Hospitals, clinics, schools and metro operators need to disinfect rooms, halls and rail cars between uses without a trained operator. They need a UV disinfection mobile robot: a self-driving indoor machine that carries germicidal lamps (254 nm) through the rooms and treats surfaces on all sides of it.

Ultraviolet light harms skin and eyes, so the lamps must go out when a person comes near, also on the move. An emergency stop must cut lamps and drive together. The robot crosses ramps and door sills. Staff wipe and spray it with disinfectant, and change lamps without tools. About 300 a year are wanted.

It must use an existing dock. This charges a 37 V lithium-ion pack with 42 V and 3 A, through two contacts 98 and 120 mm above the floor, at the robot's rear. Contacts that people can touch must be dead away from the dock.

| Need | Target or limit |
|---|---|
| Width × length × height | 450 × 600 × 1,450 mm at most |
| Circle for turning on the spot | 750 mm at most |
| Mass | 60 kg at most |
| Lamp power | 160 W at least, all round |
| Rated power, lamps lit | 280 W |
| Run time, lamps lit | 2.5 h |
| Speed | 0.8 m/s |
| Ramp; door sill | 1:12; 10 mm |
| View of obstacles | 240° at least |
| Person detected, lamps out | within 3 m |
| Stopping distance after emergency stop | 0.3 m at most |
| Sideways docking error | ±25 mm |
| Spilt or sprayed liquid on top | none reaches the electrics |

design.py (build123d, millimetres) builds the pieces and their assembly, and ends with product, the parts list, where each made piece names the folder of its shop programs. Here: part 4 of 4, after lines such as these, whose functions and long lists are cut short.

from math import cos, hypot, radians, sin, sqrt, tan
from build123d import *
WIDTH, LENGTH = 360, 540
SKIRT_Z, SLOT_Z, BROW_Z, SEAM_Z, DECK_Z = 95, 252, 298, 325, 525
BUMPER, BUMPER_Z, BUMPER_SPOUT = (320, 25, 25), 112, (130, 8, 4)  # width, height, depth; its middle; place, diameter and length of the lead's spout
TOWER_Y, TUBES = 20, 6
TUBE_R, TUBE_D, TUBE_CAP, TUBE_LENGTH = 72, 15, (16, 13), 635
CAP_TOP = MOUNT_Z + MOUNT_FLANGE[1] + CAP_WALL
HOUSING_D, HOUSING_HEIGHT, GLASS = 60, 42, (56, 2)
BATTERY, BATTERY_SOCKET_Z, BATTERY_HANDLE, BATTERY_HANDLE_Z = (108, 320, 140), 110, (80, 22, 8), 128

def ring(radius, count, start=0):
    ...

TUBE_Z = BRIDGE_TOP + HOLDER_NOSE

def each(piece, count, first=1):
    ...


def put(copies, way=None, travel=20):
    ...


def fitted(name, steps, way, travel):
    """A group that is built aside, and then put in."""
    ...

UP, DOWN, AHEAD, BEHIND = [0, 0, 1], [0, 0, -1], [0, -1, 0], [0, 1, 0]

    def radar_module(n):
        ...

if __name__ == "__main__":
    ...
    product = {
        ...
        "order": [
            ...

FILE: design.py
            *fitted("tower", [
                put("Lower lamp plate-1"),
                put(each("Deck standoff", 6), DOWN),
                put(["Tower grommet-1", *each("Lamp holder", 6)], DOWN),
                put(each("Holder screw", 12), DOWN),
                put("Column collar-1", UP),
                put("Column-1", UP),
                put(each("Column screw with thread lock", 6), DOWN),
            ], UP, 30),
            put(each("Tower screw with thread lock", 4), UP),
            *fitted("upper lamp plate", [
                put("Upper lamp plate-1"),
                put("Plate nut-1", DOWN),
                put(["Tower grommet-2", *each("Lamp holder", 6, 7), *each("Camera post", 3)], UP, 30),
                put(each("Holder screw", 12, 13), UP),
                put(each("Post screw", 3), DOWN),
            ], UP, 30),
            put(each("Column screw with thread lock", 6, 7), UP),
            *(step for n in (1, 2, 3) for step in radar_module(n)),
            put(each("Radar bracket screw", 6), UP),
            # The leads are drawn up the column before their upper ends are made fast.
            put("Earth lug-4", UP),
            put("Earth screw-4", UP),
            put("Camera mount-1", UP),
            put([*each("Post screw", 3, 4), "Camera-1"], UP),
            put(each("Camera screw", 2), UP),
            *fitted("cap", [put("Cap-1"), put(["Emergency stop switch-2", "Emergency stop button-2"], UP, 40), put("Stop nut-2", DOWN, 35)], UP, 140),
            *fitted("camera housing", [put("Camera housing-1"), put("Camera window-1", UP)], UP, 50),
            put("Housing lock screw-1", [-1, 0, 0]),
            # The cover is wired on the bench, and plugged in from behind once it is on.
            *fitted("cover", [
                put("Upper front wall-1"),
                put("Upper left wall-1", [1, 0, 0], 40),
                put("Upper right wall-1", [-1, 0, 0], 40),
                put("Upper rear wall-1", BEHIND, 40),
                put("Earth stud-1", AHEAD),
                *fitted("deck", [put("Deck-1"), put(each("Weld stud", 6, 5), DOWN)], UP, 20),
                *(put(copy, AHEAD) for copy in ("Earth lug-5", "Earth nut-1")),
                put("Service socket-1", BEHIND, 25),
                put("Service nut-1", AHEAD, 22),
                put(each("Cable clip", 4, 3), [1, 0, 0]),
                put(["Screen gasket-1", "Deck seal-1"], DOWN),
                put(["Screen-1", "Speaker-1"], DOWN),
                *fitted("screen bracket", [put("Screen bracket-1"), put(each("Board standoff", 4, 9), UP), put("Screen board-1", DOWN), put(each("Board screw", 4, 9), DOWN)], DOWN, 30),
                put(each("Deck washer", 6), DOWN),
                put(each("Deck nut", 6), DOWN),
            ], UP, CAP_TOP + HOUSING_HEIGHT - SEAM_Z + 10),
            put(each("Deck screw", 6), UP),
            put("Battery-1", BEHIND, LENGTH / 2 + BATTERY[1] / 2),
            *fitted("battery gate", [put("Battery gate-1"), put("Battery pad-2", AHEAD)], BEHIND, 100),
            put(each("Gate screw with thread lock", 2), UP),
            {"group": "rear panel", "steps": [
                put("Rear panel-1"),
                put(["Stop cup-1", *each("Panel tab", 2, 3), *each("Shell bracket", 2, 5), *each("Dock stud", 4), *each("Weld stud", 4)], AHEAD, 25),
                *fitted("dock block", [
                    put("Dock block-1"),
                    put(each("Charging strip", 2), BEHIND),
                    put([*each("Terminal sleeve", 2), "Ultrasonic sensor-1"], AHEAD),
                    put(each("Strip lug", 2), AHEAD),
                    put(each("Strip screw", 4) + each("Terminal screw", 2) + each("Sensor screw", 2), AHEAD),
                ], AHEAD, 30),
                put(["Dock infrared receiver-1", "Hatch socket-1", "Hatch plug-1"], AHEAD),
                put(each("Rear washer", 8), AHEAD),
                put(each("Rear nut", 8), AHEAD),
                put(["Emergency stop switch-1", "Emergency stop button-1"], BEHIND, 70),
                put(["Main switch-1", "Charging socket-1"], BEHIND, 40),
                put(["Stop nut-1", "Switch nut-1", "Socket nut-1"], AHEAD, 35),
            ]},
            {"put": ["@rear panel"], "turn": {"at": [0, LENGTH / 2, SEAM_Z], "axis": [1, 0, 0], "angle": 12}, "path": [[0, 5, -24], [0, 80, 0]]},
            put(each("Shell screw", 2, 5), DOWN),
            *({**put([f"UV lamp tube-{n}", *each("Tube end", 2, 2 * n - 1)], [x / TUBE_R, y / TUBE_R, 0], 40), "turn": {"at": [x, TOWER_Y + y, TUBE_Z], "axis": UP, "angle": 90}}
              for n, (x, y) in enumerate(ring(TUBE_R, TUBES), 1)),
        ],
        "show": [
            {"light": True, "seconds": 1},
            {"light": False, "move": {"rear left swivel": 180, "rear right swivel": -180, "roll": 100}, "seconds": 0.8},
            {"move": {"roll": 600}, "seconds": 1.7},
            {"move": {"left suspension": 4.5, "right suspension": 4.5}, "seconds": 0.5},
            {"move": {"left suspension": 0, "right suspension": 0}, "seconds": 0.5},
            {"move": {"front left swivel": 180, "front right swivel": -180, "rear left swivel": 0, "rear right swivel": 0, "roll": 500}, "seconds": 0.8},
            {"move": {"roll": 0}, "seconds": 1.2},
        ],
        "spec": {"size": [WIDTH, LENGTH + BUMPER[2], CAP_TOP + HOUSING_HEIGHT], "grams": 53000, "volts": 37, "watts": 280, "run_hours": 2.5},
    }
